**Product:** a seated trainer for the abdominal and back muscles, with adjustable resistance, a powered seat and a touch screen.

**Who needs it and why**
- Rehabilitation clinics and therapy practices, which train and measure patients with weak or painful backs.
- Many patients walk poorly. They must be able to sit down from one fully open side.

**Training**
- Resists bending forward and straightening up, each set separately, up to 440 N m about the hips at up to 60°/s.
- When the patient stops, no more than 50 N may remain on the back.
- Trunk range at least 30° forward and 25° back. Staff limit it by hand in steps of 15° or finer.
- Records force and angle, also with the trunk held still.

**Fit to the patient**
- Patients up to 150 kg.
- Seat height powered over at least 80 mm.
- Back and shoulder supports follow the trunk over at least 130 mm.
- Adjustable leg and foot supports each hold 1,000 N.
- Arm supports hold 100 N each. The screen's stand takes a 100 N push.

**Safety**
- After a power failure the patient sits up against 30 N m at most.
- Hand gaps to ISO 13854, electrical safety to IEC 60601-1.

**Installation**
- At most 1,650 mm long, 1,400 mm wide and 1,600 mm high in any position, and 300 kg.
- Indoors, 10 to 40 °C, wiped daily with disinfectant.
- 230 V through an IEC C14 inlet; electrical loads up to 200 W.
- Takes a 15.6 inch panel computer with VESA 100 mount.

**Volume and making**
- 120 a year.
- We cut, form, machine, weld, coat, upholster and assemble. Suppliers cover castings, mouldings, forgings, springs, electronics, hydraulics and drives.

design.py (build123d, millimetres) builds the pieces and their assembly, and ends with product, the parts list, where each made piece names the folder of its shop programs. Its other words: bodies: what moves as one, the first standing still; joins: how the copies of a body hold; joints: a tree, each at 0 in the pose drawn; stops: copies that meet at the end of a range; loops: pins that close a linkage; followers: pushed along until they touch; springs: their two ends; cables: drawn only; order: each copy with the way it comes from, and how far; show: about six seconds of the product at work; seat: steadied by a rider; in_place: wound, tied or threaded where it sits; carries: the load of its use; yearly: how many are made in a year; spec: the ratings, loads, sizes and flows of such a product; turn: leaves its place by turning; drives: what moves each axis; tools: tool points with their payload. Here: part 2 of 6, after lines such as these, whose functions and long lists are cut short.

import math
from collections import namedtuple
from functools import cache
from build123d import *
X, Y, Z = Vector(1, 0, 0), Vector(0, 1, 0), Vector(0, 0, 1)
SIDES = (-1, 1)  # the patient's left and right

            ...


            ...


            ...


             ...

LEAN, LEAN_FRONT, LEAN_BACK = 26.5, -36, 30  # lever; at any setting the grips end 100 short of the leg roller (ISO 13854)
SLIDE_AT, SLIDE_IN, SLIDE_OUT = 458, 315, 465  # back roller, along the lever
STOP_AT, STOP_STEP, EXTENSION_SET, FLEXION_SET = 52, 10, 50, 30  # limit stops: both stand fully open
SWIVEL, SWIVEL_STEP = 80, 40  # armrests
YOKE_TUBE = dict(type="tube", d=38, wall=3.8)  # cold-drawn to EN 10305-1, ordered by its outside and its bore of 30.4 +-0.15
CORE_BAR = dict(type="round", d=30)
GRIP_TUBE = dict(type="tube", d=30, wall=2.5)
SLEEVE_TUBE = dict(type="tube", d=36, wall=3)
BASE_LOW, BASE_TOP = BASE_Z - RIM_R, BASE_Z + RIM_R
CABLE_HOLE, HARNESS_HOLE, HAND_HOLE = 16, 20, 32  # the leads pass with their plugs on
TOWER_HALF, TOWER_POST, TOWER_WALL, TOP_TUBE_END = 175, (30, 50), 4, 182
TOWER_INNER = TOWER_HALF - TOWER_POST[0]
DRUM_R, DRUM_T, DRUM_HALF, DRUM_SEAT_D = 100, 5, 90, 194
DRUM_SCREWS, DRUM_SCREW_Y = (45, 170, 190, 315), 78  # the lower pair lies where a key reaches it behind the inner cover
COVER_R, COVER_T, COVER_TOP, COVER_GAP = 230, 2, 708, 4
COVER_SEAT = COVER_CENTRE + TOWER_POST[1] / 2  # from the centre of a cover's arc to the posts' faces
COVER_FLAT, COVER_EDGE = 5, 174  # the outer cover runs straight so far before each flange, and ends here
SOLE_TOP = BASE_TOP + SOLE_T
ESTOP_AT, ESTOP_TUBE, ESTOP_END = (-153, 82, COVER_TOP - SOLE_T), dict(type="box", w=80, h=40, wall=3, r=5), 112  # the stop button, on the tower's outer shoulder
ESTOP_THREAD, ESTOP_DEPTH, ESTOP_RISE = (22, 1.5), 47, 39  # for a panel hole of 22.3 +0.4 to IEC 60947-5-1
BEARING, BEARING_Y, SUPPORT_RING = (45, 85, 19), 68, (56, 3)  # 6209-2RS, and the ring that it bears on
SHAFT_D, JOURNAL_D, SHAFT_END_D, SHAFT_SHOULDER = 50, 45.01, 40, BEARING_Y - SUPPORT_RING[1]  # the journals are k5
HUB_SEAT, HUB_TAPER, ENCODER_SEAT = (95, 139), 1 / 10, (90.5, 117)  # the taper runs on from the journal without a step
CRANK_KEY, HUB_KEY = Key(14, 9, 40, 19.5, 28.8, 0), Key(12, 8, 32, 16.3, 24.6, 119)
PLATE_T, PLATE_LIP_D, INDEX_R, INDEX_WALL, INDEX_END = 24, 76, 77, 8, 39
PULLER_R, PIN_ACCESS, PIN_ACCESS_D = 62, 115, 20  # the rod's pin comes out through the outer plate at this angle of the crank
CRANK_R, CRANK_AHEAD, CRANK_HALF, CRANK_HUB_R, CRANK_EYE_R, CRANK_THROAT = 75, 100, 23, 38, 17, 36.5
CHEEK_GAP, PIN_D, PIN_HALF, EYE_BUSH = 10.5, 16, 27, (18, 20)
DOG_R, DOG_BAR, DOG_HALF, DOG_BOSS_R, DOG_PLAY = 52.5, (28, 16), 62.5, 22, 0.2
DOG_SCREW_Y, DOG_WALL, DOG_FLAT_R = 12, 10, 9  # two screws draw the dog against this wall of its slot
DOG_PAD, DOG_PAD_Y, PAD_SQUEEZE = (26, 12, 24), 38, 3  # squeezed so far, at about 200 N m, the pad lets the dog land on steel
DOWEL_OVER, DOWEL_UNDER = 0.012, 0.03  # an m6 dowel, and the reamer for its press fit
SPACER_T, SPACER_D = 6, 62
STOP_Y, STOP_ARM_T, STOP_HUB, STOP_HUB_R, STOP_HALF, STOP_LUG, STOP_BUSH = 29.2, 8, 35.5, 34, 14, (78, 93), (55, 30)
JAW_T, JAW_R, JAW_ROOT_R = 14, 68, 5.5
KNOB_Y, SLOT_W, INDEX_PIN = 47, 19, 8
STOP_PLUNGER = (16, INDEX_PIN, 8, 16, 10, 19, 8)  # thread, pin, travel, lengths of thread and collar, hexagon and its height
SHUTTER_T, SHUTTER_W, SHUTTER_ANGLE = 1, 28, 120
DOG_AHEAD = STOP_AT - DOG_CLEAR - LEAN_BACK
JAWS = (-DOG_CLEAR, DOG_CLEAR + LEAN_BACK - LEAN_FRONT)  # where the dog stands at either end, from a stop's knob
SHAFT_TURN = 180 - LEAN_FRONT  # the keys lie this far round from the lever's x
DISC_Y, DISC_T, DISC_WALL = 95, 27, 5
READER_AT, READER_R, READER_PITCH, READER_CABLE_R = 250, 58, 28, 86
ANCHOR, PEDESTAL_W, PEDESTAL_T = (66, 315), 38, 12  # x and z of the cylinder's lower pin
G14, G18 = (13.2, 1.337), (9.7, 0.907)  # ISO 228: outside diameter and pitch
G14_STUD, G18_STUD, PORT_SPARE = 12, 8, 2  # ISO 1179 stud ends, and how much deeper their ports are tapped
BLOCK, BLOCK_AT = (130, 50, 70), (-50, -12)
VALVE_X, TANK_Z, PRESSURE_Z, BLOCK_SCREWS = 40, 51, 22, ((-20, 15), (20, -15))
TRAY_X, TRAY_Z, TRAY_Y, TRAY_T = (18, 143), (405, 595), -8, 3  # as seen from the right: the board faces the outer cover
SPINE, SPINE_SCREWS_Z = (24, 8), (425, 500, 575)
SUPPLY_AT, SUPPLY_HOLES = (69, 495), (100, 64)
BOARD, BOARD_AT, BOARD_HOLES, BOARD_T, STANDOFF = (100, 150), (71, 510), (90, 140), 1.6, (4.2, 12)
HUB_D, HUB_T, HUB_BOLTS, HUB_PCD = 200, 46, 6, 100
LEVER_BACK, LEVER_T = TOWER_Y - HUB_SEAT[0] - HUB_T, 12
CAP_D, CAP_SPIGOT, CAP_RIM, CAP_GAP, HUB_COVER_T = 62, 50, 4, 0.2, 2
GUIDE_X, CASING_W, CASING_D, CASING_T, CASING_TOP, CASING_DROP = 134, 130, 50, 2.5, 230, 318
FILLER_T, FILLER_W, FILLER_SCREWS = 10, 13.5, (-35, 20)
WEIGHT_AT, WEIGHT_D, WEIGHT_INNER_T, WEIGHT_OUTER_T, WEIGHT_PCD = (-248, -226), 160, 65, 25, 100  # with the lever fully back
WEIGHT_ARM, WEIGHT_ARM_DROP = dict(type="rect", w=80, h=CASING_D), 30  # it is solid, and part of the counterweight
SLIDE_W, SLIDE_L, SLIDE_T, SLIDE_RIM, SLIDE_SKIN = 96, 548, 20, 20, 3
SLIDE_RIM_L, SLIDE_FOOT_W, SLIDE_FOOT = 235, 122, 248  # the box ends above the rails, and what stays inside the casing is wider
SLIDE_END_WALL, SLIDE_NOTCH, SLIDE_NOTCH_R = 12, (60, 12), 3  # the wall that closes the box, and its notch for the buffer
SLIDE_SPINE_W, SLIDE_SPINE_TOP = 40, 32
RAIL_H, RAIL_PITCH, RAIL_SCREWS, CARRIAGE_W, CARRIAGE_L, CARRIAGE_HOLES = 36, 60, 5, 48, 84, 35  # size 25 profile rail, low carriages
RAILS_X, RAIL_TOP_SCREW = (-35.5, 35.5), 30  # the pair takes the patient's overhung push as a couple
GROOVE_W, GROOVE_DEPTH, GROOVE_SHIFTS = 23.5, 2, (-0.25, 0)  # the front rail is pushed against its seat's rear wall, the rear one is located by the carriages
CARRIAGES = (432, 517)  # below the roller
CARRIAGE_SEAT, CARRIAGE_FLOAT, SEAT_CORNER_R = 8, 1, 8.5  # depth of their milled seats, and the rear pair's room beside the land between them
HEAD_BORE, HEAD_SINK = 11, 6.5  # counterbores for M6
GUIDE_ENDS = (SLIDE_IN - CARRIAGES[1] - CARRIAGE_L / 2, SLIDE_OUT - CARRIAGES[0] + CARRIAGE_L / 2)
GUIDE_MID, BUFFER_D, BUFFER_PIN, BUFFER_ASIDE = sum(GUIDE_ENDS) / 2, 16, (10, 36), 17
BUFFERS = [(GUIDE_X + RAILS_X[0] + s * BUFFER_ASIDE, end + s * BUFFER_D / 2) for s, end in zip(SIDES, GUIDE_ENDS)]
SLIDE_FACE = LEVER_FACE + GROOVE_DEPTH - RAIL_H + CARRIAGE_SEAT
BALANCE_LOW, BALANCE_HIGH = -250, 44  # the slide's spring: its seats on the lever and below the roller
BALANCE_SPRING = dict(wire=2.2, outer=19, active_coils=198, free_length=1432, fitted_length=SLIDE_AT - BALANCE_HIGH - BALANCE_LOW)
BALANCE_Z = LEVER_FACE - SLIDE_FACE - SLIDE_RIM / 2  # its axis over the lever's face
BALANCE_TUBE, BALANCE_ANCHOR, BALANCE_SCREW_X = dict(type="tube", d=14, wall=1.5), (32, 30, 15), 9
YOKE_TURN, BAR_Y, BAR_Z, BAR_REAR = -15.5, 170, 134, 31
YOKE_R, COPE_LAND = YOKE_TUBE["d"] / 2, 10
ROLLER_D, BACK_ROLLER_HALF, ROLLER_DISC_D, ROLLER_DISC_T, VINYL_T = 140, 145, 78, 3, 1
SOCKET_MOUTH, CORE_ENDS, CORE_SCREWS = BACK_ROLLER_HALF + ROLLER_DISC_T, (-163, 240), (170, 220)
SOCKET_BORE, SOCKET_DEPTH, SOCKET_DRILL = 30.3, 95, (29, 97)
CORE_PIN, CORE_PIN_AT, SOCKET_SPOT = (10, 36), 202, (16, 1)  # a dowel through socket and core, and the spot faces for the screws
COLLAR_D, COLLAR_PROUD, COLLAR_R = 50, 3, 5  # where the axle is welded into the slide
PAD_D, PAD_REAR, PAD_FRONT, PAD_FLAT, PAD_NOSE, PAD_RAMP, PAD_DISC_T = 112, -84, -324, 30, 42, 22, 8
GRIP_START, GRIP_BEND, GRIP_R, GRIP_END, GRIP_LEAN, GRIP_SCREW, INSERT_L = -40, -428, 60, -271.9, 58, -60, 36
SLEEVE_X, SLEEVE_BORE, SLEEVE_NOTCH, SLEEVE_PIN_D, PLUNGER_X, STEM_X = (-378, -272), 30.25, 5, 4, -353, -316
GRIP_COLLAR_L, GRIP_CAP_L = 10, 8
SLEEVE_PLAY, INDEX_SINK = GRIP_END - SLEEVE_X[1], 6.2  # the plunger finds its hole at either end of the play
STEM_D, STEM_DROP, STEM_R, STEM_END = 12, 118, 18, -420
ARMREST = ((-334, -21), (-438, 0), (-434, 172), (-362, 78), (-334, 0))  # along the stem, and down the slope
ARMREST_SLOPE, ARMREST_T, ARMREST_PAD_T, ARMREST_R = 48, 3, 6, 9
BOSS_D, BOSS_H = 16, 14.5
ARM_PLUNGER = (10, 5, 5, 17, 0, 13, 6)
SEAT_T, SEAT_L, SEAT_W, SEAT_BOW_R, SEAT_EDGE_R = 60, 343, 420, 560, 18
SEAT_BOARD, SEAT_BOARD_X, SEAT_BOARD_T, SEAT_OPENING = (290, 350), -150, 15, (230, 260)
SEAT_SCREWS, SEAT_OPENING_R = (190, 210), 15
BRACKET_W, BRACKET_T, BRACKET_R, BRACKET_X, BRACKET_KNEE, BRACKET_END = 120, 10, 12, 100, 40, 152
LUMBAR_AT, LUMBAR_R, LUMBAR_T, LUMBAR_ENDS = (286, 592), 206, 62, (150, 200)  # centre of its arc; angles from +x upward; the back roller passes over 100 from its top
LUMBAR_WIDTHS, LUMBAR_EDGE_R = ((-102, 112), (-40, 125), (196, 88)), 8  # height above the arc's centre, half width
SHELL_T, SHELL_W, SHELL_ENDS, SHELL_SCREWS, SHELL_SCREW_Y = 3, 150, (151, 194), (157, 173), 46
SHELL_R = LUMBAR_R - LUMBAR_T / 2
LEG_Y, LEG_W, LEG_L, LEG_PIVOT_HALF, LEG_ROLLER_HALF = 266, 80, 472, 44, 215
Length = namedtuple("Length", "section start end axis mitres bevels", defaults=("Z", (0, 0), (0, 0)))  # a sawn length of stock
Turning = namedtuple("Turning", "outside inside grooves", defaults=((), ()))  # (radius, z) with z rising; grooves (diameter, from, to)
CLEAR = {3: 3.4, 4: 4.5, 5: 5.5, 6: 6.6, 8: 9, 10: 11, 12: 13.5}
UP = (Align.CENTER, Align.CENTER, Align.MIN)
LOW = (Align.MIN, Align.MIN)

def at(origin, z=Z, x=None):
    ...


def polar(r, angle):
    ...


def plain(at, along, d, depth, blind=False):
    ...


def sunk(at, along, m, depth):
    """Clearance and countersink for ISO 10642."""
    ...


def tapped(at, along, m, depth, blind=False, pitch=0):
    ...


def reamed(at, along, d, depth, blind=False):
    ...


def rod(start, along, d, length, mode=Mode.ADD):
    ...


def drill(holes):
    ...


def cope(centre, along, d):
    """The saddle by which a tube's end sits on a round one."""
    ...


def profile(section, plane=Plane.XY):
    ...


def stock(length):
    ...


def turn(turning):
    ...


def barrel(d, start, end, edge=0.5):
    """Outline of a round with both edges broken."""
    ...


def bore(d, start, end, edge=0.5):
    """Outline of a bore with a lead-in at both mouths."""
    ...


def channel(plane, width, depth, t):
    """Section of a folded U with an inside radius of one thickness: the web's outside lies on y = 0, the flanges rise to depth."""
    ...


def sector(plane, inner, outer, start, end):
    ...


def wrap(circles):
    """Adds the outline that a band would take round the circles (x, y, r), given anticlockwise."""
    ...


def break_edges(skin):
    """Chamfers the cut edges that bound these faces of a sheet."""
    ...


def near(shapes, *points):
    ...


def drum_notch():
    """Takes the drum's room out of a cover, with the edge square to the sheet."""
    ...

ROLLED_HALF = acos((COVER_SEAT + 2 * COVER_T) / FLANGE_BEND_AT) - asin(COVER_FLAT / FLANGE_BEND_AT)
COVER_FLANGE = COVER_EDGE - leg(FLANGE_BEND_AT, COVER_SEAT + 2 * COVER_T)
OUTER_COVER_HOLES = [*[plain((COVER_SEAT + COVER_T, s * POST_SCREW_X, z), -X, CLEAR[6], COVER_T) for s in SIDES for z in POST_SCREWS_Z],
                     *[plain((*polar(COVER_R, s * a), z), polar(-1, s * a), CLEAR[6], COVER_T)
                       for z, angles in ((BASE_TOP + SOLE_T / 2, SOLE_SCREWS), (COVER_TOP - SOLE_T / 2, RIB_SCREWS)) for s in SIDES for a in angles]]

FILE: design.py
def make_outer_cover():
    """Comes off for service. Its screws clamp it on bare metal, so that it carries its share of the shear."""
    with BuildLine() as path:
        run = PolarLine((COVER_SEAT + COVER_T / 2, -COVER_EDGE), COVER_FLANGE, 90)
        for radius, angle, straight in ((1.5 * COVER_T, -ROLLED_HALF, COVER_FLAT), (COVER_R - COVER_T / 2, 2 * ROLLED_HALF, COVER_FLAT), (1.5 * COVER_T, -ROLLED_HALF, COVER_FLANGE)):
            bend = JernArc(run @ 1, run % 1, radius, angle)
            run = PolarLine(bend @ 1, straight, direction=bend % 1)
    notch = asin((-ESTOP_AT[0] - ESTOP_TUBE["h"] / 2 - 1) / COVER_R)  # round the stop button's holder
    with BuildPart() as cover:
        section = dict(type="rect", w=COVER_TOP - BASE_TOP, h=COVER_T)
        sweep(profile(section, Plane((COVER_SEAT + COVER_T / 2, -COVER_EDGE, (BASE_TOP + COVER_TOP) / 2), x_dir=Z, z_dir=Y)), path.wire())
        extrude(sector(Plane.XY.offset(ESTOP_AT[2] - ESTOP_TUBE["w"] - 2), COVER_SEAT, 2 * COVER_R, notch, 90), amount=2 * ESTOP_TUBE["w"], dir=Z, mode=Mode.SUBTRACT)
        break_edges(cover.faces().filter_by(lambda face: abs(face.normal_at().X) > cos(ROLLED_HALF + 1)))
        drum_notch()
        drill(OUTER_COVER_HOLES)
    return cover.part


ESTOP_HOLDER = Length(ESTOP_TUBE, TOWER_POST[1] / 2, ESTOP_END, "Y")
ESTOP_HOLES = [plain((0, ESTOP_AT[1], ESTOP_TUBE["w"] / 2), -Z, ESTOP_THREAD[0] + 0.5, ESTOP_TUBE["wall"])]


def make_button_holder():
    """Stands out past the front post's inner face, where the button's lead comes in."""
    with BuildPart() as holder:
        stock(ESTOP_HOLDER)
        drill(ESTOP_HOLES)
    return holder.part


PEDESTAL_HOLES = [reamed((0, ANCHOR[1], PEDESTAL_T), -Z, PIN_D, PEDESTAL_T)]


def make_pedestal():
    with BuildPart() as pedestal:
        with BuildSketch():
            with Locations((0, SOLE_TOP)):
                Rectangle(PEDESTAL_W, ANCHOR[1] - SOLE_TOP, align=(Align.CENTER, Align.MIN))
            with Locations((0, ANCHOR[1])):
                Circle(PEDESTAL_W / 2)
        extrude(amount=PEDESTAL_T)
        drill(PEDESTAL_HOLES)
    return pedestal.part


TRAY_SPINE = Length(dict(type="rect", w=SPINE[0], h=SPINE[1]), *TRAY_Z)
SPINE_X = TOWER_INNER - SPINE[0] / 2
SPINE_HOLES = [tapped((0, -SPINE[1] / 2, z), Y, 5, SPINE[1]) for z in SPINE_SCREWS_Z]


def make_tray_spine():
    with BuildPart() as spine:
        stock(TRAY_SPINE)
        drill(SPINE_HOLES)
    return spine.part


def corners(middle, size):
    return [(middle[0] + sx * size[0] / 2, middle[1] + sy * size[1] / 2) for sx in SIDES for sy in SIDES]


SUPPLY_SCREWS, BOARD_SCREWS = corners(SUPPLY_AT, SUPPLY_HOLES[::-1]), corners(BOARD_AT, BOARD_HOLES)
TRAY_HOLES = [plain((*p, TRAY_T), -Z, STANDOFF[0], TRAY_T) for p in BOARD_SCREWS]


def make_equipment_tray():
    with BuildPart() as tray:
        with BuildSketch():
            with Locations((sum(TRAY_X) / 2, sum(TRAY_Z) / 2)):
                RectangleRounded(TRAY_X[1] - TRAY_X[0], TRAY_Z[1] - TRAY_Z[0], 4)
            with Locations(*[(SPINE_X, z) for z in SPINE_SCREWS_Z]):
                Circle(CLEAR[5] / 2, mode=Mode.SUBTRACT)
            with Locations(*SUPPLY_SCREWS):
                Circle(CLEAR[3] / 2, mode=Mode.SUBTRACT)
        extrude(amount=TRAY_T)
        drill(TRAY_HOLES)
    return tray.part


def make_controller_board():
    with BuildPart() as board:
        with BuildSketch():
            Rectangle(*BOARD)
            with GridLocations(*BOARD_HOLES, 2, 2):
                Circle(1.6, mode=Mode.SUBTRACT)
        extrude(amount=BOARD_T)
    return board.part


# ================================================================ main shaft: z points to the lever, the keys lie on x
def shoulder(small, large, z, way):
    """Two steps of a shaft that meet at z, the large one with its edge broken; way is +1 if the shaft gets thicker with z."""
    return [(small / 2, z), (large / 2 - 0.5, z), (large / 2, z + way * 0.5)][::way]


def taper_r(z):
    return (JOURNAL_D - (z - HUB_SEAT[0]) * HUB_TAPER) / 2


MAIN_SHAFT = Turning([(SHAFT_END_D / 2 - 1, -ENCODER_SEAT[1]), (SHAFT_END_D / 2, 1 - ENCODER_SEAT[1]),
                      *shoulder(SHAFT_END_D, JOURNAL_D, -ENCODER_SEAT[0], 1), *shoulder(JOURNAL_D, SHAFT_D, -SHAFT_SHOULDER, 1),
                      *shoulder(JOURNAL_D, SHAFT_D, SHAFT_SHOULDER, -1), *[(taper_r(z), z) for z in (HUB_SEAT[0], HUB_SEAT[1] - 1)], (taper_r(HUB_SEAT[1]) - 1, HUB_SEAT[1])])
KEY_SEATS = [*[(CRANK_KEY, s) for s in SIDES], (HUB_KEY, 1)]
MAIN_SHAFT_HOLES = [tapped((0, 0, HUB_SEAT[1]), -Z, 12, 25, blind=True), tapped((0, 0, -ENCODER_SEAT[1]), Z, 8, 18, blind=True)]


def make_main_shaft():
    with BuildPart() as shaft:
        turn(MAIN_SHAFT)
        for key, s in KEY_SEATS:
            with BuildSketch(Plane((s * key.floor, 0, key.z), x_dir=Z, z_dir=X * s)):
                SlotOverall(key.length, key.width)
            extrude(amount=key.height, mode=Mode.SUBTRACT)
        drill(MAIN_SHAFT_HOLES)
    return shaft.part


def keyways(key, length):
    for s in (s for seated_key, s in KEY_SEATS if seated_key == key):
        with Locations((s * key.roof / 2, 0, 0)):
            Box(key.roof, key.width, length, align=UP, mode=Mode.SUBTRACT)


CRANK_PIN_AT, DOG_ANGLE = polar(CRANK_R, 90 - CRANK_AHEAD + SHAFT_TURN), 90 - DOG_AHEAD + SHAFT_TURN
CRANK_HOLES = [reamed((*CRANK_PIN_AT, 2 * CRANK_HALF), -Z, PIN_D, 2 * CRANK_HALF)]
DOG_ON_CRANK, DOG_SLOT = Rot(0, 0, DOG_ANGLE) * Pos(DOG_R, 0), [size + DOG_PLAY for size in DOG_BAR]  # x points away from the shaft
DOG_SLOT_AT, DOG_FLAT = DOG_ON_CRANK * Pos(0, -DOG_PLAY / 2), DOG_BAR[1] / 2 + DOG_WALL
DOG_SCREW_HOLES = [plain((DOG_ON_CRANK * Pos(0, DOG_FLAT, CRANK_HALF + s * DOG_SCREW_Y)).position, polar(1, DOG_ANGLE - 90), CLEAR[8], DOG_WALL) for s in SIDES]
SLIP = 0.03  # the crank's bore over its shaft, which retaining compound fills


def make_crank():
    with BuildPart() as crank:
        with BuildSketch():
            wrap([(0, 0, CRANK_HUB_R), (*CRANK_PIN_AT, CRANK_EYE_R), (*polar(DOG_R, DOG_ANGLE), DOG_BOSS_R)])
            Circle((SHAFT_D + SLIP) / 2, mode=Mode.SUBTRACT)
            with Locations(DOG_SLOT_AT):
                Rectangle(*DOG_SLOT, mode=Mode.SUBTRACT)
            with Locations(DOG_ON_CRANK * Pos(-CLEAR[8] - DOG_FLAT_R, DOG_FLAT)):  # a flat for the screws' heads
                RectangleRounded(CRANK_R, CRANK_R, DOG_FLAT_R, align=LOW, mode=Mode.SUBTRACT)
        extrude(amount=2 * CRANK_HALF)
        with Locations((-CRANK_THROAT, 0, CRANK_HALF)):  # the fork for the rod's eye
            Box(CRANK_R, 4 * CRANK_R, 2 * CHEEK_GAP, align=(Align.MAX, Align.CENTER, Align.CENTER), mode=Mode.SUBTRACT)
        keyways(CRANK_KEY, 2 * CRANK_HALF)
        drill(CRANK_HOLES + DOG_SCREW_HOLES)
    return crank.part


DOG_LENGTH = Length(dict(type="rect", w=DOG_BAR[0], h=DOG_BAR[1]), -DOG_HALF, DOG_HALF, "Y")
DOG_HOLES = [tapped((-DOG_BAR[1] / 2, s * DOG_SCREW_Y, 0), X, 8, DOG_BAR[1]) for s in SIDES]


def make_dog():
    """Bright key steel to DIN 6880. Its z points away from the shaft."""
    with BuildPart() as dog:
        stock(DOG_LENGTH)
        drill(DOG_HOLES)
    return dog.part


CYLINDER_PIN = Turning(barrel(PIN_D - 0.02, -PIN_HALF, PIN_HALF, 1), grooves=[(15.2, -CRANK_HALF - 1.3, -CRANK_HALF - 0.2), (15.2, CRANK_HALF + 0.2, CRANK_HALF + 1.3)])  # DIN 471 16 x 1
CYLINDER_PIN_HOLES = [tapped((0, 0, -PIN_HALF), Z, 6, 10, blind=True)]  # for a puller


def make_cylinder_pin():
    with BuildPart() as pin:
        turn(CYLINDER_PIN)
        drill(CYLINDER_PIN_HOLES)
    return pin.part


def flat_ring(outer, inner, t):
    with BuildPart() as ring:
        with BuildSketch():
            Circle(outer / 2)
            if inner:
                Circle(inner / 2, mode=Mode.SUBTRACT)
        extrude(amount=t)
    return ring.part


def make_crank_spacer():
    return flat_ring(SPACER_D, SHAFT_D + 0.4, SPACER_T)


STOP_ARM_HOLES = [tapped((STOP_LUG[1], 0, KNOB_Y - STOP_Y), -X, STOP_PLUNGER[0], STOP_LUG[1] - STOP_LUG[0], pitch=1.5)]
JAW_FACE = DOG_BAR[1] / 2 + DOG_PAD[1]  # from the middle of the dog


def stop_outline(face, arm):
    """The hub with its two jaws, whose faces lie so far from the middle of the dog."""
    with BuildSketch() as outline:
        for angle in JAWS:
            with Locations(Rot(0, 0, angle) * Pos(0, face)):
                Rectangle(JAW_R, JAW_FACE + JAW_T - face, align=LOW)
        Circle(JAW_R, mode=Mode.INTERSECT)
        Circle(STOP_HUB_R)
        if arm:
            Rectangle(STOP_LUG[1], 2 * STOP_HALF, align=(Align.MIN, Align.CENTER))
            Circle(STOP_LUG[1], mode=Mode.INTERSECT)
        offset(amount=JAW_ROOT_R)  # out and back: this rounds every root
        offset(amount=-JAW_ROOT_R)
    return outline.sketch


def make_stop_arm():
    """Rides on the shaft. The dog's pad meets one jaw in extension and the other in flexion; a steel ledge at each jaw's foot takes an overload.
    The lug reaches over the index ring."""
    with BuildPart() as arm:
        extrude(stop_outline(JAW_FACE - DOG_PAD[1] + PAD_SQUEEZE, True), amount=STOP_ARM_T)
        extrude(stop_outline(JAW_FACE, False), amount=STOP_HUB)
        with Locations((STOP_LUG[0], 0, 0)):
            Box(STOP_LUG[1] - STOP_LUG[0], 2 * STOP_HALF, STOP_HUB, align=(Align.MIN, Align.CENTER, Align.MIN))
        Cylinder(STOP_LUG[1], STOP_HUB, align=UP, mode=Mode.INTERSECT)
        Cylinder(STOP_BUSH[0] / 2, STOP_HUB, align=UP, mode=Mode.SUBTRACT)
        drill(STOP_ARM_HOLES)
    return arm.part


def make_stop_shutter():
    """Turns with its stop and keeps fingers out of the drum's slot. The plunger's collar clamps it on the lug."""
    with BuildPart() as shutter:
        extrude(sector(Plane.XY, STOP_LUG[1], STOP_LUG[1] + SHUTTER_T, -SHUTTER_ANGLE / 2, SHUTTER_ANGLE / 2), amount=SHUTTER_W / 2, both=True)
        drill([plain((STOP_LUG[1] + SHUTTER_T, 0, 0), -X, STOP_PLUNGER[0] + 0.4, SHUTTER_T)])
    return shutter.part


PLATE_R = DRUM_SEAT_D / 2 - 0.05
SEAT_FLOOR, BEARING_SEAT_R = BEARING_Y + BEARING[2] - DRUM_HALF, (BEARING[1] + 0.02) / 2  # H7: the plate slips off its bearing
BEARING_PLATE = Turning([(INDEX_R - 1, INDEX_END - DRUM_HALF), (INDEX_R, INDEX_END - DRUM_HALF + 1), (INDEX_R, -PLATE_T), *barrel(2 * PLATE_R, -PLATE_T, 0, 1)],
                        [(INDEX_R - INDEX_WALL, INDEX_END - DRUM_HALF), (INDEX_R - INDEX_WALL, -PLATE_T), (BEARING[1] / 2 + 1, -PLATE_T),
                         (BEARING_SEAT_R, 1 - PLATE_T), (BEARING_SEAT_R, SEAT_FLOOR), (PLATE_LIP_D / 2, SEAT_FLOOR), (PLATE_LIP_D / 2, 0)])


def plate_holes(hand, settings):
    """hand: +1 for the plate toward the seat, -1 for the outer one, which faces the other way."""
    def inward(angle):
        return Vector(-sin(angle), -hand * cos(angle))
    return ([tapped(Z * (DRUM_SCREW_Y - DRUM_HALF) - inward(a) * PLATE_R, inward(a), 6, 15, blind=True) for a in DRUM_SCREWS]
            + [tapped((s * PULLER_R, 0, 0), -Z, 8, 14, blind=True) for s in SIDES]
            + [plain(Z * (KNOB_Y - DRUM_HALF) - inward(a) * INDEX_R, inward(a), INDEX_PIN + 0.2, INDEX_WALL) for a in settings])


READER_SCREWS = [Vector(READER_R, s * READER_PITCH / 2).rotate(Axis.Z, READER_AT - 90) for s in SIDES]
INNER_PLATE_HOLES = plate_holes(1, range(STOP_AT, STOP_AT + FLEXION_SET + 1, STOP_STEP))
OUTER_PLATE_HOLES = [*plate_holes(-1, range(STOP_AT - EXTENSION_SET, STOP_AT + 1, STOP_STEP)), *[tapped(p, -Z, 3, 8, blind=True) for p in READER_SCREWS],
                     plain(polar(READER_CABLE_R, READER_AT - 90), -Z, CABLE_HOLE, PLATE_T), plain(polar(CRANK_R, PIN_ACCESS - 90), -Z, PIN_ACCESS_D, DRUM_HALF - INDEX_END)]


def make_inner_bearing_plate():
    with BuildPart() as plate:
        turn(BEARING_PLATE)
        drill(INNER_PLATE_HOLES)
    return plate.part


def make_outer_bearing_plate():
    with BuildPart() as plate:
        turn(BEARING_PLATE)
        drill(OUTER_PLATE_HOLES)
    return plate.part


OUTER_DISC = Turning(barrel(HUB_D, 0, DISC_T, 1.5), [(HUB_D / 2 - DISC_WALL, 0), (HUB_D / 2 - DISC_WALL, DISC_T - DISC_WALL), (0, DISC_T - DISC_WALL)])
OUTER_DISC_HOLES = [sunk((0, 0, DISC_T), -Z, 8, DISC_WALL)]


def make_outer_disc():
    """Turns with the shaft and covers the angle encoder."""
    with BuildPart() as disc:
        turn(OUTER_DISC)
        drill(OUTER_DISC_HOLES)
    return disc.part


HUB = Turning(barrel(HUB_D, 0, HUB_T, 1), [(taper_r(HUB_SEAT[0] + z) + edge, z) for edge, z in ((0.5, 0), (0, 0.5), (0, HUB_T - 0.5), (0.5, HUB_T))])
HUB_ANGLES = [k * 360 / HUB_BOLTS for k in range(HUB_BOLTS)]
HUB_HOLES = [tapped((*polar(HUB_PCD / 2, a + SHAFT_TURN), HUB_T), -Z, 10, 24, blind=True) for a in HUB_ANGLES]


def make_lever_hub():
    """The centre screw draws it onto the shaft's taper, which carries the torque; the key clocks it."""
    with BuildPart() as hub:
        turn(HUB)
        keyways(HUB_KEY, HUB_T)
        drill(HUB_HOLES)
    return hub.part


def make_hub_cover():
    with BuildPart() as cover:
        with BuildSketch():
            Circle(HUB_D / 2)
            Circle(CAP_SPIGOT / 2, mode=Mode.SUBTRACT)
            with Locations((GUIDE_X - CASING_W / 2 - 0.3, 0)):
                Rectangle(HUB_D, HUB_D, align=(Align.MIN, Align.CENTER), mode=Mode.SUBTRACT)
        extrude(amount=HUB_COVER_T)
    return cover.part


CAP_REACH = LEVER_T + HUB_COVER_T + CAP_GAP  # its spigot bears on the hub, and its rim stays off the cover
CENTRE_CAP = Turning([*barrel(CAP_SPIGOT - 0.3, -CAP_REACH, 0)[:2], (CAP_SPIGOT / 2 - 0.15, 0), (CAP_D / 2, 0), (CAP_D / 2, CAP_RIM - 1.5), (CAP_D / 2 - 1.5, CAP_RIM)])
CENTRE_CAP_HOLES = [sunk((0, 0, CAP_RIM), -Z, 12, CAP_RIM + CAP_REACH)]


def make_centre_cap():
    with BuildPart() as cap:
        turn(CENTRE_CAP)
        drill(CENTRE_CAP_HOLES)
    return cap.part


# ================================================================ valve block
# Each chamber's gallery joins its hose, its transducer, the nose of its pressure valve and the side of its check valve.
# The tank gallery joins the sides of both pressure valves, the accumulator and the noses of both check valves.
# With the lever fully back, ISO VG 22 oil is pumped in through the self-sealing coupling until both bleed screws run clear, and then to 6.5 bar.
# The accumulator then holds 75 cm3; the rod draws 25 of them in full flexion, which leaves 4.8 bar.
# On the rod's section that gives 10 to 13 N m forward, which cancels the 10 to 13 that the counterweight leaves with the slide in its middle.
# Every face that a seal lies on is milled. A cartridge's O-rings meet cones of 30 deg: at the mouth their seat, which is 15 deg in ISO 6149
Cavity = namedtuple("Cavity", "m thread port nose depth seat")  # thread and its length, depth of the side port's chamber, nose and its depth from the mouth, the seat's diameter
VALVE_CAVITY, CHECK_CAVITY, GALLERY_D = Cavity(20, 14, 25, 13, 36, 21.8), Cavity(16, 12, 31, 11, 41, 17.8), 8
CAVITY_PITCH, LEAD_ANGLE, LEAD_IN = 1.5, 30, 1
CAVITIES = [*[(VALVE_CAVITY, Vector(s * VALVE_X, 0, BLOCK[2]), -Z) for s in SIDES], *[(CHECK_CAVITY, Vector(s * BLOCK[0] / 2, 0, PRESSURE_Z), -X * s) for s in SIDES]]
FILL_PORT = (0, BLOCK[1] / 2, TANK_Z)  # it faces the outer cover


def cavity_holes(cavity, mouth, inward):
    return [plain(mouth, inward, cavity.m - CAVITY_PITCH, cavity.port, blind=True), reamed(mouth, inward, cavity.nose, cavity.depth + 1, blind=True),
            tapped(mouth, inward, cavity.m, cavity.thread + 2 * CAVITY_PITCH, blind=True, pitch=CAVITY_PITCH)]


def cavity_cones(cavity):
    """The seat at the mouth and the lead-in to the nose's bore: depth, large and small diameter."""
    return [(0, cavity.seat, cavity.m - CAVITY_PITCH), (cavity.port, cavity.nose + 2 * LEAD_IN, cavity.nose)]


def port(mouth, inward, pipe, stud):
    return tapped(mouth, inward, pipe[0], stud + PORT_SPARE, blind=True, pitch=pipe[1])


BLOCK_HOLES = [
    *[plain((s * BLOCK[0] / 2, 0, z), -X * s, GALLERY_D, BLOCK[0] / 2, blind=True) for s in SIDES for z in (PRESSURE_Z, TANK_Z)],
    *[plain((x, 0, BLOCK[2]), -Z, GALLERY_D, BLOCK[2] - PRESSURE_Z, blind=True) for x in (-VALVE_X, 0, VALVE_X)],
    *[plain((s * VALVE_X, -BLOCK[1] / 2, PRESSURE_Z), Y, GALLERY_D, BLOCK[1]) for s in SIDES], plain(FILL_PORT, -Y, GALLERY_D, BLOCK[1] / 2, blind=True),
    *[port((sx * VALVE_X, sy * BLOCK[1] / 2, PRESSURE_Z), -Y * sy, G14, G14_STUD) for sx in SIDES for sy in SIDES], port((0, 0, BLOCK[2]), -Z, G14, G14_STUD),
    *[port((s * BLOCK[0] / 2, 0, TANK_Z), -X * s, G18, G18_STUD) for s in SIDES], port(FILL_PORT, -Y, G18, G18_STUD),
    *[plain((*p, z), way, CLEAR[6], BLOCK[2] / 2) for p in BLOCK_SCREWS for z, way in ((BLOCK[2], -Z), (0, Z))]]


def make_valve_block():
    with BuildPart() as block:
        Box(*BLOCK, align=UP)
        for cavity, mouth, inward in CAVITIES:
            drill(cavity_holes(cavity, mouth, inward))
            for depth, large, small in cavity_cones(cavity):
                with Locations(at(mouth + inward * depth, inward)):
                    Cone(large / 2, small / 2, (large - small) / 2 / tan(LEAD_ANGLE), align=UP, mode=Mode.SUBTRACT)
        drill(BLOCK_HOLES)
    return block.part


# ================================================================ lever, drawn as seen from the left
LEVEL = Rot(0, 0, LEAN_BACK)  # the casing's foot and the weight's arm lie level when the lever is fully back
CASING_X = (GUIDE_X - CASING_W / 2, GUIDE_X + CASING_W / 2)


def level(u, w):
    return (LEVEL * Pos(u, w)).position


def casing_foot(x):
    return x * tan(LEAN_BACK) - CASING_DROP / cos(LEAN_BACK)


WEIGHT_ARM_AT = (WEIGHT_AT[0], WEIGHT_AT[1] - WEIGHT_ARM_DROP)
WEIGHT_ARM_L = (CASING_X[0] - 0.5 + WEIGHT_ARM_AT[1] * sin(LEAN_BACK)) / cos(LEAN_BACK) - WEIGHT_AT[0]
WEIGHT_SCREWS = [polar(WEIGHT_PCD / 2, a) for a in (0, 120, 240)]
FOOT_FILLER_AT = (GUIDE_X / cos(LEAN_BACK) - (CASING_DROP - FILLER_T / 2) * tan(LEAN_BACK), FILLER_T / 2 - CASING_DROP)

TOP_FILLERS = [(GUIDE_X + s * (CASING_W / 2 - CASING_T - FILLER_W / 2), CASING_TOP - FILLER_T / 2) for s in SIDES]
CASING_SCREWS = [*[Vector(p) for p in TOP_FILLERS], *[level(FOOT_FILLER_AT[0] + u, FOOT_FILLER_AT[1]) for u in FILLER_SCREWS]]
RAIL_SCREWS_Y = [RAIL_TOP_SCREW - k * RAIL_PITCH for k in range(RAIL_SCREWS)]
GUIDE_SCREWS = [*[(GUIDE_X + x, y) for x in RAILS_X for y in RAIL_SCREWS_Y], *[(GUIDE_X + s * BALANCE_SCREW_X, BALANCE_LOW - BALANCE_ANCHOR[2] / 2) for s in SIDES]]
UNDER_HUB = [p for p in GUIDE_SCREWS if math.hypot(*p) < (HUB_D + HEAD_BORE) / 2]  # their heads are sunk
RAIL_SINKS = [plain(p, Z, HEAD_BORE, HEAD_SINK, blind=True) for p in UNDER_HUB]
GROOVES = [(GUIDE_X + x + shift, GUIDE_ENDS[1] - GUIDE_ENDS[0], GROOVE_W) for x, shift in zip(RAILS_X, GROOVE_SHIFTS)]
LEVER_PLATE_HOLES = [*[sunk((*polar(HUB_PCD / 2, a), LEVER_T), -Z, 10, LEVER_T) for a in HUB_ANGLES],
                     *[reamed((*p, LEVER_T), -Z, BUFFER_PIN[0] - DOWEL_UNDER, LEVER_T) for p in BUFFERS],
                     *[plain((*p, LEVER_T), -Z, CLEAR[6], LEVER_T) for p in GUIDE_SCREWS],
                     *[plain(p + Z * LEVER_T, -Z, CLEAR[5], LEVER_T) for p in CASING_SCREWS]]


def make_lever_plate():
    front, rear = CASING_X
    with BuildPart() as plate:
        with BuildSketch():
            Polygon((front, casing_foot(front) - 3), (rear, casing_foot(rear) - 3), (rear, CASING_TOP + 3), (front, CASING_TOP + 3), align=None)
            Circle(HUB_D / 2)
            Circle(CAP_SPIGOT / 2, mode=Mode.SUBTRACT)
            with Locations(LEVEL * Pos(*WEIGHT_ARM_AT)):
                Rectangle(WEIGHT_ARM_L + 40, WEIGHT_ARM["w"], align=(Align.MIN, Align.CENTER))
            with Locations(LEVEL * Pos(*WEIGHT_AT)):
                Circle(WEIGHT_D / 2)
                with Locations(*WEIGHT_SCREWS):
                    Circle(CLEAR[10] / 2, mode=Mode.SUBTRACT)
        extrude(amount=LEVER_T)
        with BuildSketch(Plane.XY.offset(LEVER_T)):  # milled once the weight's arm is welded on
            for x, length, width in GROOVES:
                with Locations((x, GUIDE_MID)):
                    SlotCenterToCenter(length, width, rotation=90)
        extrude(amount=-GROOVE_DEPTH, mode=Mode.SUBTRACT)
        drill(LEVER_PLATE_HOLES + RAIL_SINKS)
    return plate.part


WEIGHT_ARM_BAR = Length(WEIGHT_ARM, 38, WEIGHT_ARM_L, "X", mitres=(0, LEAN_BACK))


def make_weight_arm():
    with BuildPart() as arm:
        stock(WEIGHT_ARM_BAR)
        cope((0, WEIGHT_ARM_DROP, 0), Z, WEIGHT_D + 1)
    return arm.part


INNER_WEIGHT, OUTER_WEIGHT = Turning(barrel(WEIGHT_D, 0, WEIGHT_INNER_T, 1)), Turning(barrel(WEIGHT_D, -WEIGHT_OUTER_T, 0, 1))
WEIGHT_SEAT = 14  # metal under the screws' heads
INNER_WEIGHT_HOLES = [tapped((*p, 0), Z, 10, 22, blind=True) for p in WEIGHT_SCREWS]
OUTER_WEIGHT_HOLES = [hole for p in WEIGHT_SCREWS for hole in (plain((*p, -WEIGHT_OUTER_T), Z, 18, WEIGHT_OUTER_T - WEIGHT_SEAT, blind=True),
                                                                plain((*p, -WEIGHT_OUTER_T), Z, CLEAR[10], WEIGHT_OUTER_T))]


def make_inner_weight():
    with BuildPart() as weight:
        turn(INNER_WEIGHT)
        drill(INNER_WEIGHT_HOLES)
    return weight.part


def make_outer_weight():
    with BuildPart() as weight:
        turn(OUTER_WEIGHT)
        drill(OUTER_WEIGHT_HOLES)
    return weight.part


def make_lever_casing():
    front, rear, bend = *CASING_X, 2 * CASING_T
    with BuildPart() as casing:
        extrude(channel(Plane((GUIDE_X, CASING_TOP, CASING_D), x_dir=X, z_dir=Y), CASING_W, CASING_D, CASING_T), amount=CASING_TOP - casing_foot(front), dir=-Y)
        with BuildSketch():  # the web is cut on the slant, the flanges square
            low, high = casing_foot(front + bend), casing_foot(rear - bend)
            Polygon((front - 1, low), (front - 1, low - 20), (rear + 1, low - 20), (rear + 1, high), (rear - bend, high), (front + bend, low), align=None)
        extrude(amount=CASING_D, mode=Mode.SUBTRACT)
        break_edges(casing.faces().filter_by(lambda face: abs(face.normal_at().Y) < 0.1 and face.center().Z > CASING_T))
    return casing.part


FILLER_H, FOOT_FILLER_L = CASING_D - CASING_T, 138
TOP_FILLER_HOLES = [tapped((0, 0, FILLER_T / 2), Y, 5, 12, blind=True)]
FOOT_FILLER_HOLES = [tapped((u, 0, FILLER_T / 2), Y, 5, 12, blind=True) for u in FILLER_SCREWS]


def filler(width, holes):
    with BuildPart() as part:
        with BuildSketch() as outline:
            Rectangle(width, FILLER_H, align=(Align.CENTER, Align.MIN))
            fillet(outline.vertices().group_by(Axis.Y)[-1], 3)
        extrude(amount=FILLER_T)
        drill(holes)
    return part.part


def make_casing_top():
    return filler(FILLER_W, TOP_FILLER_HOLES)


def make_casing_foot():
    return filler(FOOT_FILLER_L, FOOT_FILLER_HOLES)


# ================================================================ slide, about the back roller's axis
CARRIAGES_AT = [(x, -y) for x in RAILS_X for y in CARRIAGES]
CARRIAGE_SCREWS = [p for middle in CARRIAGES_AT for p in corners(middle, (CARRIAGE_HOLES, CARRIAGE_HOLES))]
SLIDE_PLATE_HOLES = [plain((*p, SLIDE_T), -Z, CLEAR[6], SLIDE_T) for p in CARRIAGE_SCREWS]
SLIDE_SINKS = [plain((*p, SLIDE_T), -Z, HEAD_BORE, HEAD_SINK, blind=True) for p in CARRIAGE_SCREWS]
SLIDE_LAND, SEATS_START = (RAILS_X[0] + CARRIAGE_W / 2, RAILS_X[1] - CARRIAGE_W / 2 - CARRIAGE_FLOAT), CARRIAGES[0] - CARRIAGE_L / 2 - SEAT_CORNER_R
SEATS_X = (SLIDE_LAND[0] - SLIDE_FOOT_W / 2, SLIDE_LAND[1] + SLIDE_FOOT_W / 2)  # each seat runs out at the plate's edge and end


def make_slide_plate():
    """Below the box it carries the roller's twist alone. The carriages' seats are milled after welding.
    The front pair is pushed against the land between them before its screws are tightened."""
    step = (SLIDE_FOOT_W - SLIDE_W) / 2
    with BuildPart() as plate:
        with BuildSketch():
            Circle(SLIDE_W / 2)
            edge = [(SLIDE_W / 2, 0), (SLIDE_W / 2, -SLIDE_FOOT), (SLIDE_FOOT_W / 2, -SLIDE_FOOT - 2 * step), (SLIDE_FOOT_W / 2, -SLIDE_L)]
            Polygon(*[(-x, y) for x, y in edge], *edge[::-1], align=None)
            Circle(COLLAR_D / 2 + 0.1, mode=Mode.SUBTRACT)
        extrude(amount=SLIDE_T)
        with BuildSketch():
            with Locations(*[(x, -SEATS_START) for x in SEATS_X]):
                RectangleRounded(SLIDE_FOOT_W, SLIDE_L, SEAT_CORNER_R, align=(Align.CENTER, Align.MAX))
        extrude(amount=CARRIAGE_SEAT, mode=Mode.SUBTRACT)
        drill(SLIDE_PLATE_HOLES + SLIDE_SINKS)
    return plate.part


def slide_notch(width, depth):
    """Takes a notch out of the box's lower end."""
    with Locations((0, -SLIDE_RIM_L)):
        RectangleRounded(width, 2 * depth, SLIDE_NOTCH_R, mode=Mode.SUBTRACT)


def make_slide_back():
    with BuildPart() as back:
        with BuildSketch():
            Circle(SLIDE_W / 2)
            Rectangle(SLIDE_W, SLIDE_RIM_L, align=(Align.CENTER, Align.MAX))
            Circle(YOKE_R + 0.1, mode=Mode.SUBTRACT)
            slide_notch(*SLIDE_NOTCH)
        extrude(amount=SLIDE_SKIN)
    return back.part


SLIDE_SPINE_HOLES = [tapped((0, -SLIDE_SPINE_TOP, SLIDE_RIM / 2), -Y, 8, BALANCE_HIGH - SLIDE_SPINE_TOP)]  # for the tie rod that draws the spring in


def make_slide_spine():
    """Its foot is the box's end wall, welded all round to plate, rim and back. Its fork houses the balance spring."""
    with BuildPart() as spine:
        with BuildSketch() as outline:
            with Locations((0, -SLIDE_RIM_L)):
                Rectangle(SLIDE_SPINE_W, SLIDE_RIM_L - SLIDE_SPINE_TOP, align=(Align.CENTER, Align.MIN))
                Rectangle(SLIDE_W - 2 * SLIDE_SKIN, SLIDE_NOTCH[1] + SLIDE_END_WALL, align=(Align.CENTER, Align.MIN))
            fillet(near(outline.vertices(), *[(s * SLIDE_SPINE_W / 2, SLIDE_NOTCH[1] + SLIDE_END_WALL - SLIDE_RIM_L) for s in SIDES]), SLIDE_END_WALL / 2)
            slide_notch(*SLIDE_NOTCH)
            with Locations((0, -BALANCE_HIGH)):
                Rectangle(SLIDE_RIM, SLIDE_RIM_L, align=(Align.CENTER, Align.MAX), mode=Mode.SUBTRACT)
        extrude(amount=SLIDE_RIM)
        drill(SLIDE_SPINE_HOLES)
    return spine.part


def make_balance_spring():
    """Greased. Its coils lie closer than the wire is thick, so that on its guide a broken spring still carries the slide."""
    return flat_ring(BALANCE_SPRING["outer"], BALANCE_SPRING["outer"] - 2 * BALANCE_SPRING["wire"], BALANCE_SPRING["fitted_length"])


BALANCE_GUIDE = Length(BALANCE_TUBE, -BALANCE_ANCHOR[2], SLIDE_IN - BALANCE_HIGH - BALANCE_LOW - 5)
BALANCE_BORE = plain((0, BALANCE_Z, BALANCE_ANCHOR[2]), -Z, BALANCE_TUBE["d"] + 0.25, BALANCE_ANCHOR[2])
BALANCE_THREADS = [tapped((s * BALANCE_SCREW_X, 0, BALANCE_ANCHOR[2] / 2), Y, 6, 10, blind=True) for s in SIDES]


def make_spring_guide():
    with BuildPart() as guide:
        stock(BALANCE_GUIDE)
    return guide.part


def make_spring_anchor():
    """The guide is welded in from below, which leaves the spring's seat clear."""
    with BuildPart() as anchor:
        with BuildSketch() as outline:
            Rectangle(*BALANCE_ANCHOR[:2], align=(Align.CENTER, Align.MIN))
            fillet(outline.vertices().group_by(Axis.Y)[-1], 5)
        extrude(amount=BALANCE_ANCHOR[2])
        drill([BALANCE_BORE, *BALANCE_THREADS])
    return anchor.part


def make_slide_rim():
    with BuildPart() as rim:
        with BuildSketch():
            for width, mode in ((SLIDE_W, Mode.ADD), (SLIDE_W - 2 * SLIDE_SKIN, Mode.SUBTRACT)):
                with BuildSketch(mode=mode):
                    Circle(width / 2)
                    Rectangle(width, SLIDE_RIM_L, align=(Align.CENTER, Align.MAX))
        extrude(amount=SLIDE_RIM)
    return rim.part


# ================================================================ shoulder unit
COLLAR, SOCKET_END = (SLIDE_FACE - SLIDE_T - COLLAR_PROUD, SLIDE_FACE + COLLAR_PROUD), SLIDE_FACE + SLIDE_RIM + SLIDE_SKIN
AXLE_SOCKET = Turning([*barrel(2 * YOKE_R, SOCKET_MOUTH, SOCKET_END)[:2], *shoulder(2 * YOKE_R, COLLAR_D, COLLAR[0], 1), *shoulder(2 * YOKE_R, COLLAR_D, COLLAR[1], -1),
                       *barrel(2 * YOKE_R, SOCKET_MOUTH, SOCKET_END)[2:]],
                      [*bore(SOCKET_BORE, SOCKET_MOUTH, SOCKET_END, 1)[:2], *[(d / 2, SOCKET_MOUTH + SOCKET_DEPTH) for d in (SOCKET_BORE, SOCKET_DRILL[0])],
                       *[(d / 2, SOCKET_MOUTH + SOCKET_DRILL[1]) for d in (SOCKET_DRILL[0], 0)]])
SOCKET_HOLES = [plain((0, YOKE_R, z), -Y, CLEAR[8], YOKE_R - SOCKET_BORE / 2) for z in CORE_SCREWS]
ROLLER_CORE = Length(CORE_BAR, *CORE_ENDS, "Y")
CORE_HOLES = [tapped((0, y, -CORE_BAR["d"] / 2), Z, 8, 15, blind=True) for y in CORE_SCREWS]
SOCKET_SPOTS = [plain((0, YOKE_R, z), -Y, *SOCKET_SPOT, blind=True) for z in CORE_SCREWS]
# The dowel keeps the yoke's left half from turning, and the screws take up the core's play. Socket and core are reamed together, with both shoulder bars level.
SOCKET_PIN_HOLE = reamed((0, YOKE_R, CORE_PIN_AT), -Y, CORE_PIN[0] - DOWEL_UNDER, 2 * YOKE_R)
CORE_PIN_HOLE = reamed((0, CORE_PIN_AT, -CORE_BAR["d"] / 2), Z, CORE_PIN[0] - DOWEL_UNDER, CORE_BAR["d"])


def make_axle_socket():
    """Solid where the patient's push bends it most; a collar and its fillet keep the weld away from the slim shank."""
    with BuildPart() as socket:
        turn(AXLE_SOCKET)
        fillet(socket.edges().filter_by(GeomType.CIRCLE).filter_by_position(Axis.Z, COLLAR[0], COLLAR[0]).sort_by(SortBy.RADIUS)[0], COLLAR_R)
        drill([*SOCKET_HOLES, *SOCKET_SPOTS, SOCKET_PIN_HOLE])
    return socket.part


def make_roller_core():
    with BuildPart() as core:
        stock(ROLLER_CORE)
        drill([*CORE_HOLES, CORE_PIN_HOLE])
    return core.part


ELBOW_STUB = Length(YOKE_TUBE, 0, BAR_Y - SOCKET_MOUTH, "Y", mitres=(45, 0))
LEFT_POST = Length(YOKE_TUBE, 0, BAR_Z - COPE_LAND, "Z", bevels=(45, 0))
RIGHT_POST = Length(YOKE_TUBE, COPE_LAND, BAR_Z - COPE_LAND)


def make_elbow_stub():
    with BuildPart() as stub:
        stock(ELBOW_STUB)
    return stub.part


def make_left_post():
    with BuildPart() as post:
        stock(LEFT_POST)
        cope((0, 0, BAR_Z), X, 2 * YOKE_R)
    return post.part


def make_right_post():
    with BuildPart() as post:
        stock(RIGHT_POST)
        cope((0, 0, 0), Y, 2 * YOKE_R)
        cope((0, 0, BAR_Z), X, 2 * YOKE_R)
    return post.part


SHOULDER_BAR = Length(YOKE_TUBE, PAD_FRONT, BAR_REAR, "X")
SHOULDER_BAR_HOLES = [plain((GRIP_SCREW, -YOKE_R, 0), Y, CLEAR[8], YOKE_TUBE["wall"])]


def make_shoulder_bar():
    with BuildPart() as bar:
        stock(SHOULDER_BAR)
        drill(SHOULDER_BAR_HOLES)
    return bar.part


GRIP_HALF = GRIP_TUBE["d"] / 2
STOP_PIN_X = SLEEVE_X[0] + SLEEVE_NOTCH - SLEEVE_PIN_D / 2 - SLEEVE_PLAY
GRIP_HOLES = [plain((GRIP_SCREW, -GRIP_HALF, 0), Y, CLEAR[8], GRIP_TUBE["wall"]), plain((STOP_PIN_X, 2 * GRIP_R + GRIP_HALF, 0), -Y, SLEEVE_PIN_D, GRIP_TUBE["wall"]),
              *[plain(Vector(PLUNGER_X, 2 * GRIP_R, 0) + out * GRIP_HALF, -out, ARM_PLUNGER[1] + 0.2, GRIP_TUBE["wall"])._replace(sink=INDEX_SINK)
                for a in range(-SWIVEL, SWIVEL + 1, SWIVEL_STEP) for out in [Vector(0, cos(a), sin(a))]]]


def grip_path():
    with BuildLine() as path:
        Line((GRIP_START, 0), (GRIP_BEND, 0))
        ThreePointArc((GRIP_BEND, 0), (GRIP_BEND - GRIP_R, GRIP_R), (GRIP_BEND, 2 * GRIP_R))
        Line((GRIP_BEND, 2 * GRIP_R), (GRIP_END, 2 * GRIP_R))
    return path.wire()


def make_loop_grip():
    with BuildPart() as grip:
        sweep(profile(GRIP_TUBE, Plane.YZ.offset(GRIP_START)), grip_path())
        drill(GRIP_HOLES)
    return grip.part


INSERT_R = GRIP_HALF - GRIP_TUBE["wall"] - 0.15
GRIP_INSERT = Turning(barrel(2 * INSERT_R, 0, INSERT_L, 1))
GRIP_INSERT_HOLES = [tapped((0, -INSERT_R, GRIP_START - GRIP_SCREW), Y, 8, 2 * INSERT_R)]


def make_grip_insert():
    """Welded into the grip's inner end, where it takes the screw."""
    with BuildPart() as insert:
        turn(GRIP_INSERT)
        drill(GRIP_INSERT_HOLES)
    return insert.part


SLEEVE = Length(SLEEVE_TUBE, *SLEEVE_X, "X")
SLEEVE_R = SLEEVE_TUBE["d"] / 2
SLEEVE_BORE_R = SLEEVE_BORE / 2
SLEEVE_BORES = [plain(X * SLEEVE_X[1], -X, SLEEVE_BORE, SLEEVE_X[1] - SLEEVE_X[0])]  # sized once boss and stem are welded on
NOTCH_FLOOR = SLEEVE_BORE_R * cos(SWIVEL / 2 + asin(SLEEVE_PIN_D / 2 / SLEEVE_BORE_R))


def sleeve_holes(s):
    out = Vector(0, -s * sin(SWIVEL / 2), cos(SWIVEL / 2))
    return [plain(X * PLUNGER_X + out * SLEEVE_R, -out, ARM_PLUNGER[0] + 0.5, SLEEVE_TUBE["wall"])]


def make_right_sleeve():
    """The notch on top ends the swivel against a pin in the grip."""
    with BuildPart() as sleeve:
        stock(SLEEVE)
        with Locations((SLEEVE_X[0], 0, NOTCH_FLOOR)):
            Box(2 * SLEEVE_NOTCH, 2 * SLEEVE_R, SLEEVE_R, align=UP, mode=Mode.SUBTRACT)
        drill(sleeve_holes(1) + SLEEVE_BORES)
    return sleeve.part


def make_left_sleeve():
    right = make_right_sleeve()
    with BuildPart() as sleeve:
        mirror(right, about=Plane.XZ)
    return sleeve.part


GRIP_COLLAR = Length(SLEEVE_TUBE, -GRIP_COLLAR_L, 0, "X")
GRIP_COLLAR_HOLES = [plain((0, 0, 0), -X, SLEEVE_BORE, GRIP_COLLAR_L)]


def make_grip_collar():
    """Welded on from the front; the sleeve turns between it and the end cap."""
    with BuildPart() as collar:
        stock(GRIP_COLLAR)
        drill(GRIP_COLLAR_HOLES)
    return collar.part


PLUNGER_BOSS = Length(dict(type="round", d=BOSS_D), 0, BOSS_H)
PLUNGER_BOSS_HOLES = [tapped((0, 0, BOSS_H), -Z, ARM_PLUNGER[0], BOSS_H, pitch=1)]


def make_plunger_boss():
    with BuildPart() as boss:
        stock(PLUNGER_BOSS)
        drill(PLUNGER_BOSS_HOLES)
    return boss.part


STEM_ROD = dict(type="round", d=STEM_D)


def stem_path():
    with BuildLine() as path:
        FilletPolyline((STEM_X, 0, -SLEEVE_R), (STEM_X, 0, -STEM_DROP), (STEM_END, 0, -STEM_DROP), radius=STEM_R)
    return path.wire()


def make_armrest_stem():
    with BuildPart() as stem:
        sweep(profile(STEM_ROD, Plane((STEM_X, 0, -SLEEVE_R))), stem_path())
    return stem.part


def armrest(inset, t):
    root, nose, tip, belly, heel = ARMREST
    with BuildPart() as part:
        with BuildSketch() as outline:
            with BuildLine():
                Polyline(heel, root, nose, tip)
                ThreePointArc(tip, belly, heel)
            make_face()
            fillet(near(outline.vertices(), root, nose, tip), ARMREST_R)
            if inset:
                offset(amount=-inset)
        extrude(amount=t / 2, both=True)
    return part.part


def make_armrest_plate():
    return armrest(3, ARMREST_T)


def make_armrest_pad():
    return armrest(0, ARMREST_PAD_T)


def make_back_roller_disc():
    return flat_ring(ROLLER_DISC_D, CORE_BAR["d"] + 0.4, ROLLER_DISC_T)


# ================================================================ upholstery: foam cores in vinyl covers
COVER_MOUTH = 60  # the covers are gathered to this diameter under the black discs


def roller(half, skin):
    """A roller's shape, skin inside its outside."""
    with BuildPart() as part:
        Cylinder(ROLLER_D / 2 - skin, 2 * (half - skin))
        fillet(part.edges().filter_by(GeomType.CIRCLE), 6 - skin)
    return part.part


def roller_foam(half, core):
    inside = roller(half, VINYL_T)
    with BuildPart() as foam:
        add(inside)
        Cylinder(core / 2, 3 * half, mode=Mode.SUBTRACT)
    return foam.part


def roller_cover(half):
    outside, inside = roller(half, 0), roller(half, VINYL_T)
    with BuildPart() as cover:
        add(outside)
        add(inside, mode=Mode.SUBTRACT)
        Cylinder(COVER_MOUTH / 2, 3 * half, mode=Mode.SUBTRACT)
    return cover.part


def make_back_roller_foam():
    return roller_foam(BACK_ROLLER_HALF, CORE_BAR["d"])


def make_back_roller_cover():
    return roller_cover(BACK_ROLLER_HALF)


def make_leg_roller_foam():
    return roller_foam(LEG_ROLLER_HALF, YOKE_TUBE["d"])


def make_leg_roller_cover():
    return roller_cover(LEG_ROLLER_HALF)


def shoulder_pad(skin):
    """A roll along x that lies on the shoulder with a flat, and holds the chest with its round nose."""
    slope = math.degrees(math.atan2(PAD_D / 2 - PAD_FLAT, PAD_RAMP))
    knee, flat = PAD_FRONT + PAD_NOSE + PAD_RAMP - skin * tan(slope / 2), skin - PAD_FLAT
    with BuildPart() as part:
        rod((PAD_FRONT + skin, 0, 0), X, PAD_D - 2 * skin, PAD_REAR - PAD_FRONT - 2 * skin)
        fillet(part.edges().filter_by(GeomType.CIRCLE), 4 - skin)
        with BuildSketch(Plane.XZ):
            Polygon((0, flat), (knee, flat), (knee - PAD_FLAT / tan(slope), flat - PAD_FLAT), (0, flat - PAD_FLAT), align=None)
        extrude(amount=PAD_D, both=True, mode=Mode.SUBTRACT)
    return part.part


PAD_MOUTH = 44


def make_shoulder_foam():
    inside = shoulder_pad(VINYL_T)
    with BuildPart() as foam:
        add(inside)
        rod((0, 0, 0), -X, 2 * YOKE_R, -2 * PAD_FRONT, Mode.SUBTRACT)
    return foam.part


def make_shoulder_cover():
    outside, inside = shoulder_pad(0), shoulder_pad(VINYL_T)
    with BuildPart() as cover:
        add(outside)
        add(inside, mode=Mode.SUBTRACT)
        rod((0, 0, 0), -X, PAD_MOUTH, -2 * PAD_FRONT, Mode.SUBTRACT)
    return cover.part


def make_shoulder_disc():
    return flat_ring(ROLLER_DISC_D, GRIP_TUBE["d"] + 0.4, PAD_DISC_T)


def seat_pad(skin):
    """Round along its front and rear edges, bowed in front; x = 0 in the middle of the rear round."""
    thick, centre = SEAT_T - 2 * skin, SEAT_BOW_R - SEAT_L
    with BuildPart() as part:
        with BuildSketch(Plane.XZ):
            with Locations((-SEAT_L, 0)):
                SlotCenterToCenter(2 * SEAT_L, thick)
        extrude(amount=SEAT_W / 2 - skin, both=True)
        with BuildSketch(Plane.XZ):
            with Locations((centre - SEAT_BOW_R, 0)):
                Circle(thick / 2)
                Rectangle(SEAT_BOW_R, thick, align=(Align.MIN, Align.CENTER))
        revolve(axis=Axis((centre, 0, 0), Z), mode=Mode.INTERSECT)
        fillet([edge for face in part.faces().filter_by(Axis.Y) for edge in face.edges()], SEAT_EDGE_R - skin)
    return part.part


def make_seat_foam():
    inside = seat_pad(VINYL_T)
    with BuildPart() as foam:
        add(inside)
        with BuildSketch(Plane.XY.offset(VINYL_T - SEAT_T / 2)):  # the board lies in the foam
            with Locations((SEAT_BOARD_X, 0)):
                RectangleRounded(*SEAT_BOARD, 30)
        extrude(amount=SEAT_BOARD_T, mode=Mode.SUBTRACT)
        with Locations(*[(*p, VINYL_T - SEAT_T / 2 + SEAT_BOARD_T) for p in SEAT_FIXINGS]):  # room for the tee nuts
            Cylinder(12, 6, align=UP, mode=Mode.SUBTRACT)
    return foam.part


def make_seat_cover():
    outside, inside = seat_pad(0), seat_pad(VINYL_T)
    with BuildPart() as cover:
        add(outside)
        add(inside, mode=Mode.SUBTRACT)
        with BuildSketch(Plane.XY.offset(-SEAT_T / 2)):  # it is stapled round this opening, under the board
            with Locations((SEAT_BOARD_X, 0)):
                RectangleRounded(*SEAT_OPENING, SEAT_OPENING_R)
        extrude(amount=VINYL_T, mode=Mode.SUBTRACT)
    return cover.part


SEAT_FIXINGS = corners((SEAT_BOARD_X, 0), SEAT_SCREWS)
SEAT_BOARD_HOLES = [plain((*p, SEAT_BOARD_T), -Z, 10, SEAT_BOARD_T) for p in SEAT_FIXINGS]


def make_seat_board():
    with BuildPart() as board:
        with BuildSketch():
            with Locations((SEAT_BOARD_X, 0)):
                RectangleRounded(*SEAT_BOARD, 30)
        extrude(amount=SEAT_BOARD_T)
        drill(SEAT_BOARD_HOLES)
    return board.part


def make_lumbar_pad():
    """Moulded with its own skin. Drawn as seen from the left, about the centre of its arc."""
    first, last = LUMBAR_ENDS
    with BuildPart() as pad:
        with BuildSketch():
            with BuildLine(mode=Mode.PRIVATE) as spine:
                CenterArc((0, 0), LUMBAR_R, first, last - first)
            SlotArc(spine.edge(), LUMBAR_T)
        extrude(amount=LUMBAR_R, both=True)
        with BuildSketch(Plane.YZ):
            Polygon(*[(h, -w) for h, w in LUMBAR_WIDTHS], *LUMBAR_WIDTHS[::-1], align=None)
        extrude(amount=2 * LUMBAR_R, both=True, mode=Mode.INTERSECT)
        flanks = pad.faces().filter_by(GeomType.PLANE)
        fillet([e for e in flanks.edges() if e.geom_type != GeomType.LINE], LUMBAR_EDGE_R)
        extrude(sector(Plane.XY, SHELL_R - 5, SHELL_R + SHELL_T, SHELL_ENDS[0] - 0.3, SHELL_ENDS[1] + 0.3), amount=SHELL_W / 2 + 0.5, both=True, mode=Mode.SUBTRACT)
        extrude(sector(Plane.XY, SHELL_R - 5, SHELL_R + SHELL_T + BRACKET_T + 0.5, BRACKET_END - 1, last + 15), amount=BRACKET_W / 2 + 0.5, both=True, mode=Mode.SUBTRACT)
    return pad.part


def make_lumbar_shell():
    with BuildPart() as shell:
        extrude(sector(Plane.XY, SHELL_R, SHELL_R + SHELL_T, *SHELL_ENDS), amount=SHELL_W / 2, both=True)
        drill([plain((*polar(SHELL_R - 0.1, a), s * SHELL_SCREW_Y), polar(1, a), CLEAR[6], SHELL_T) for a in SHELL_SCREWS for s in SIDES])
    return shell.part
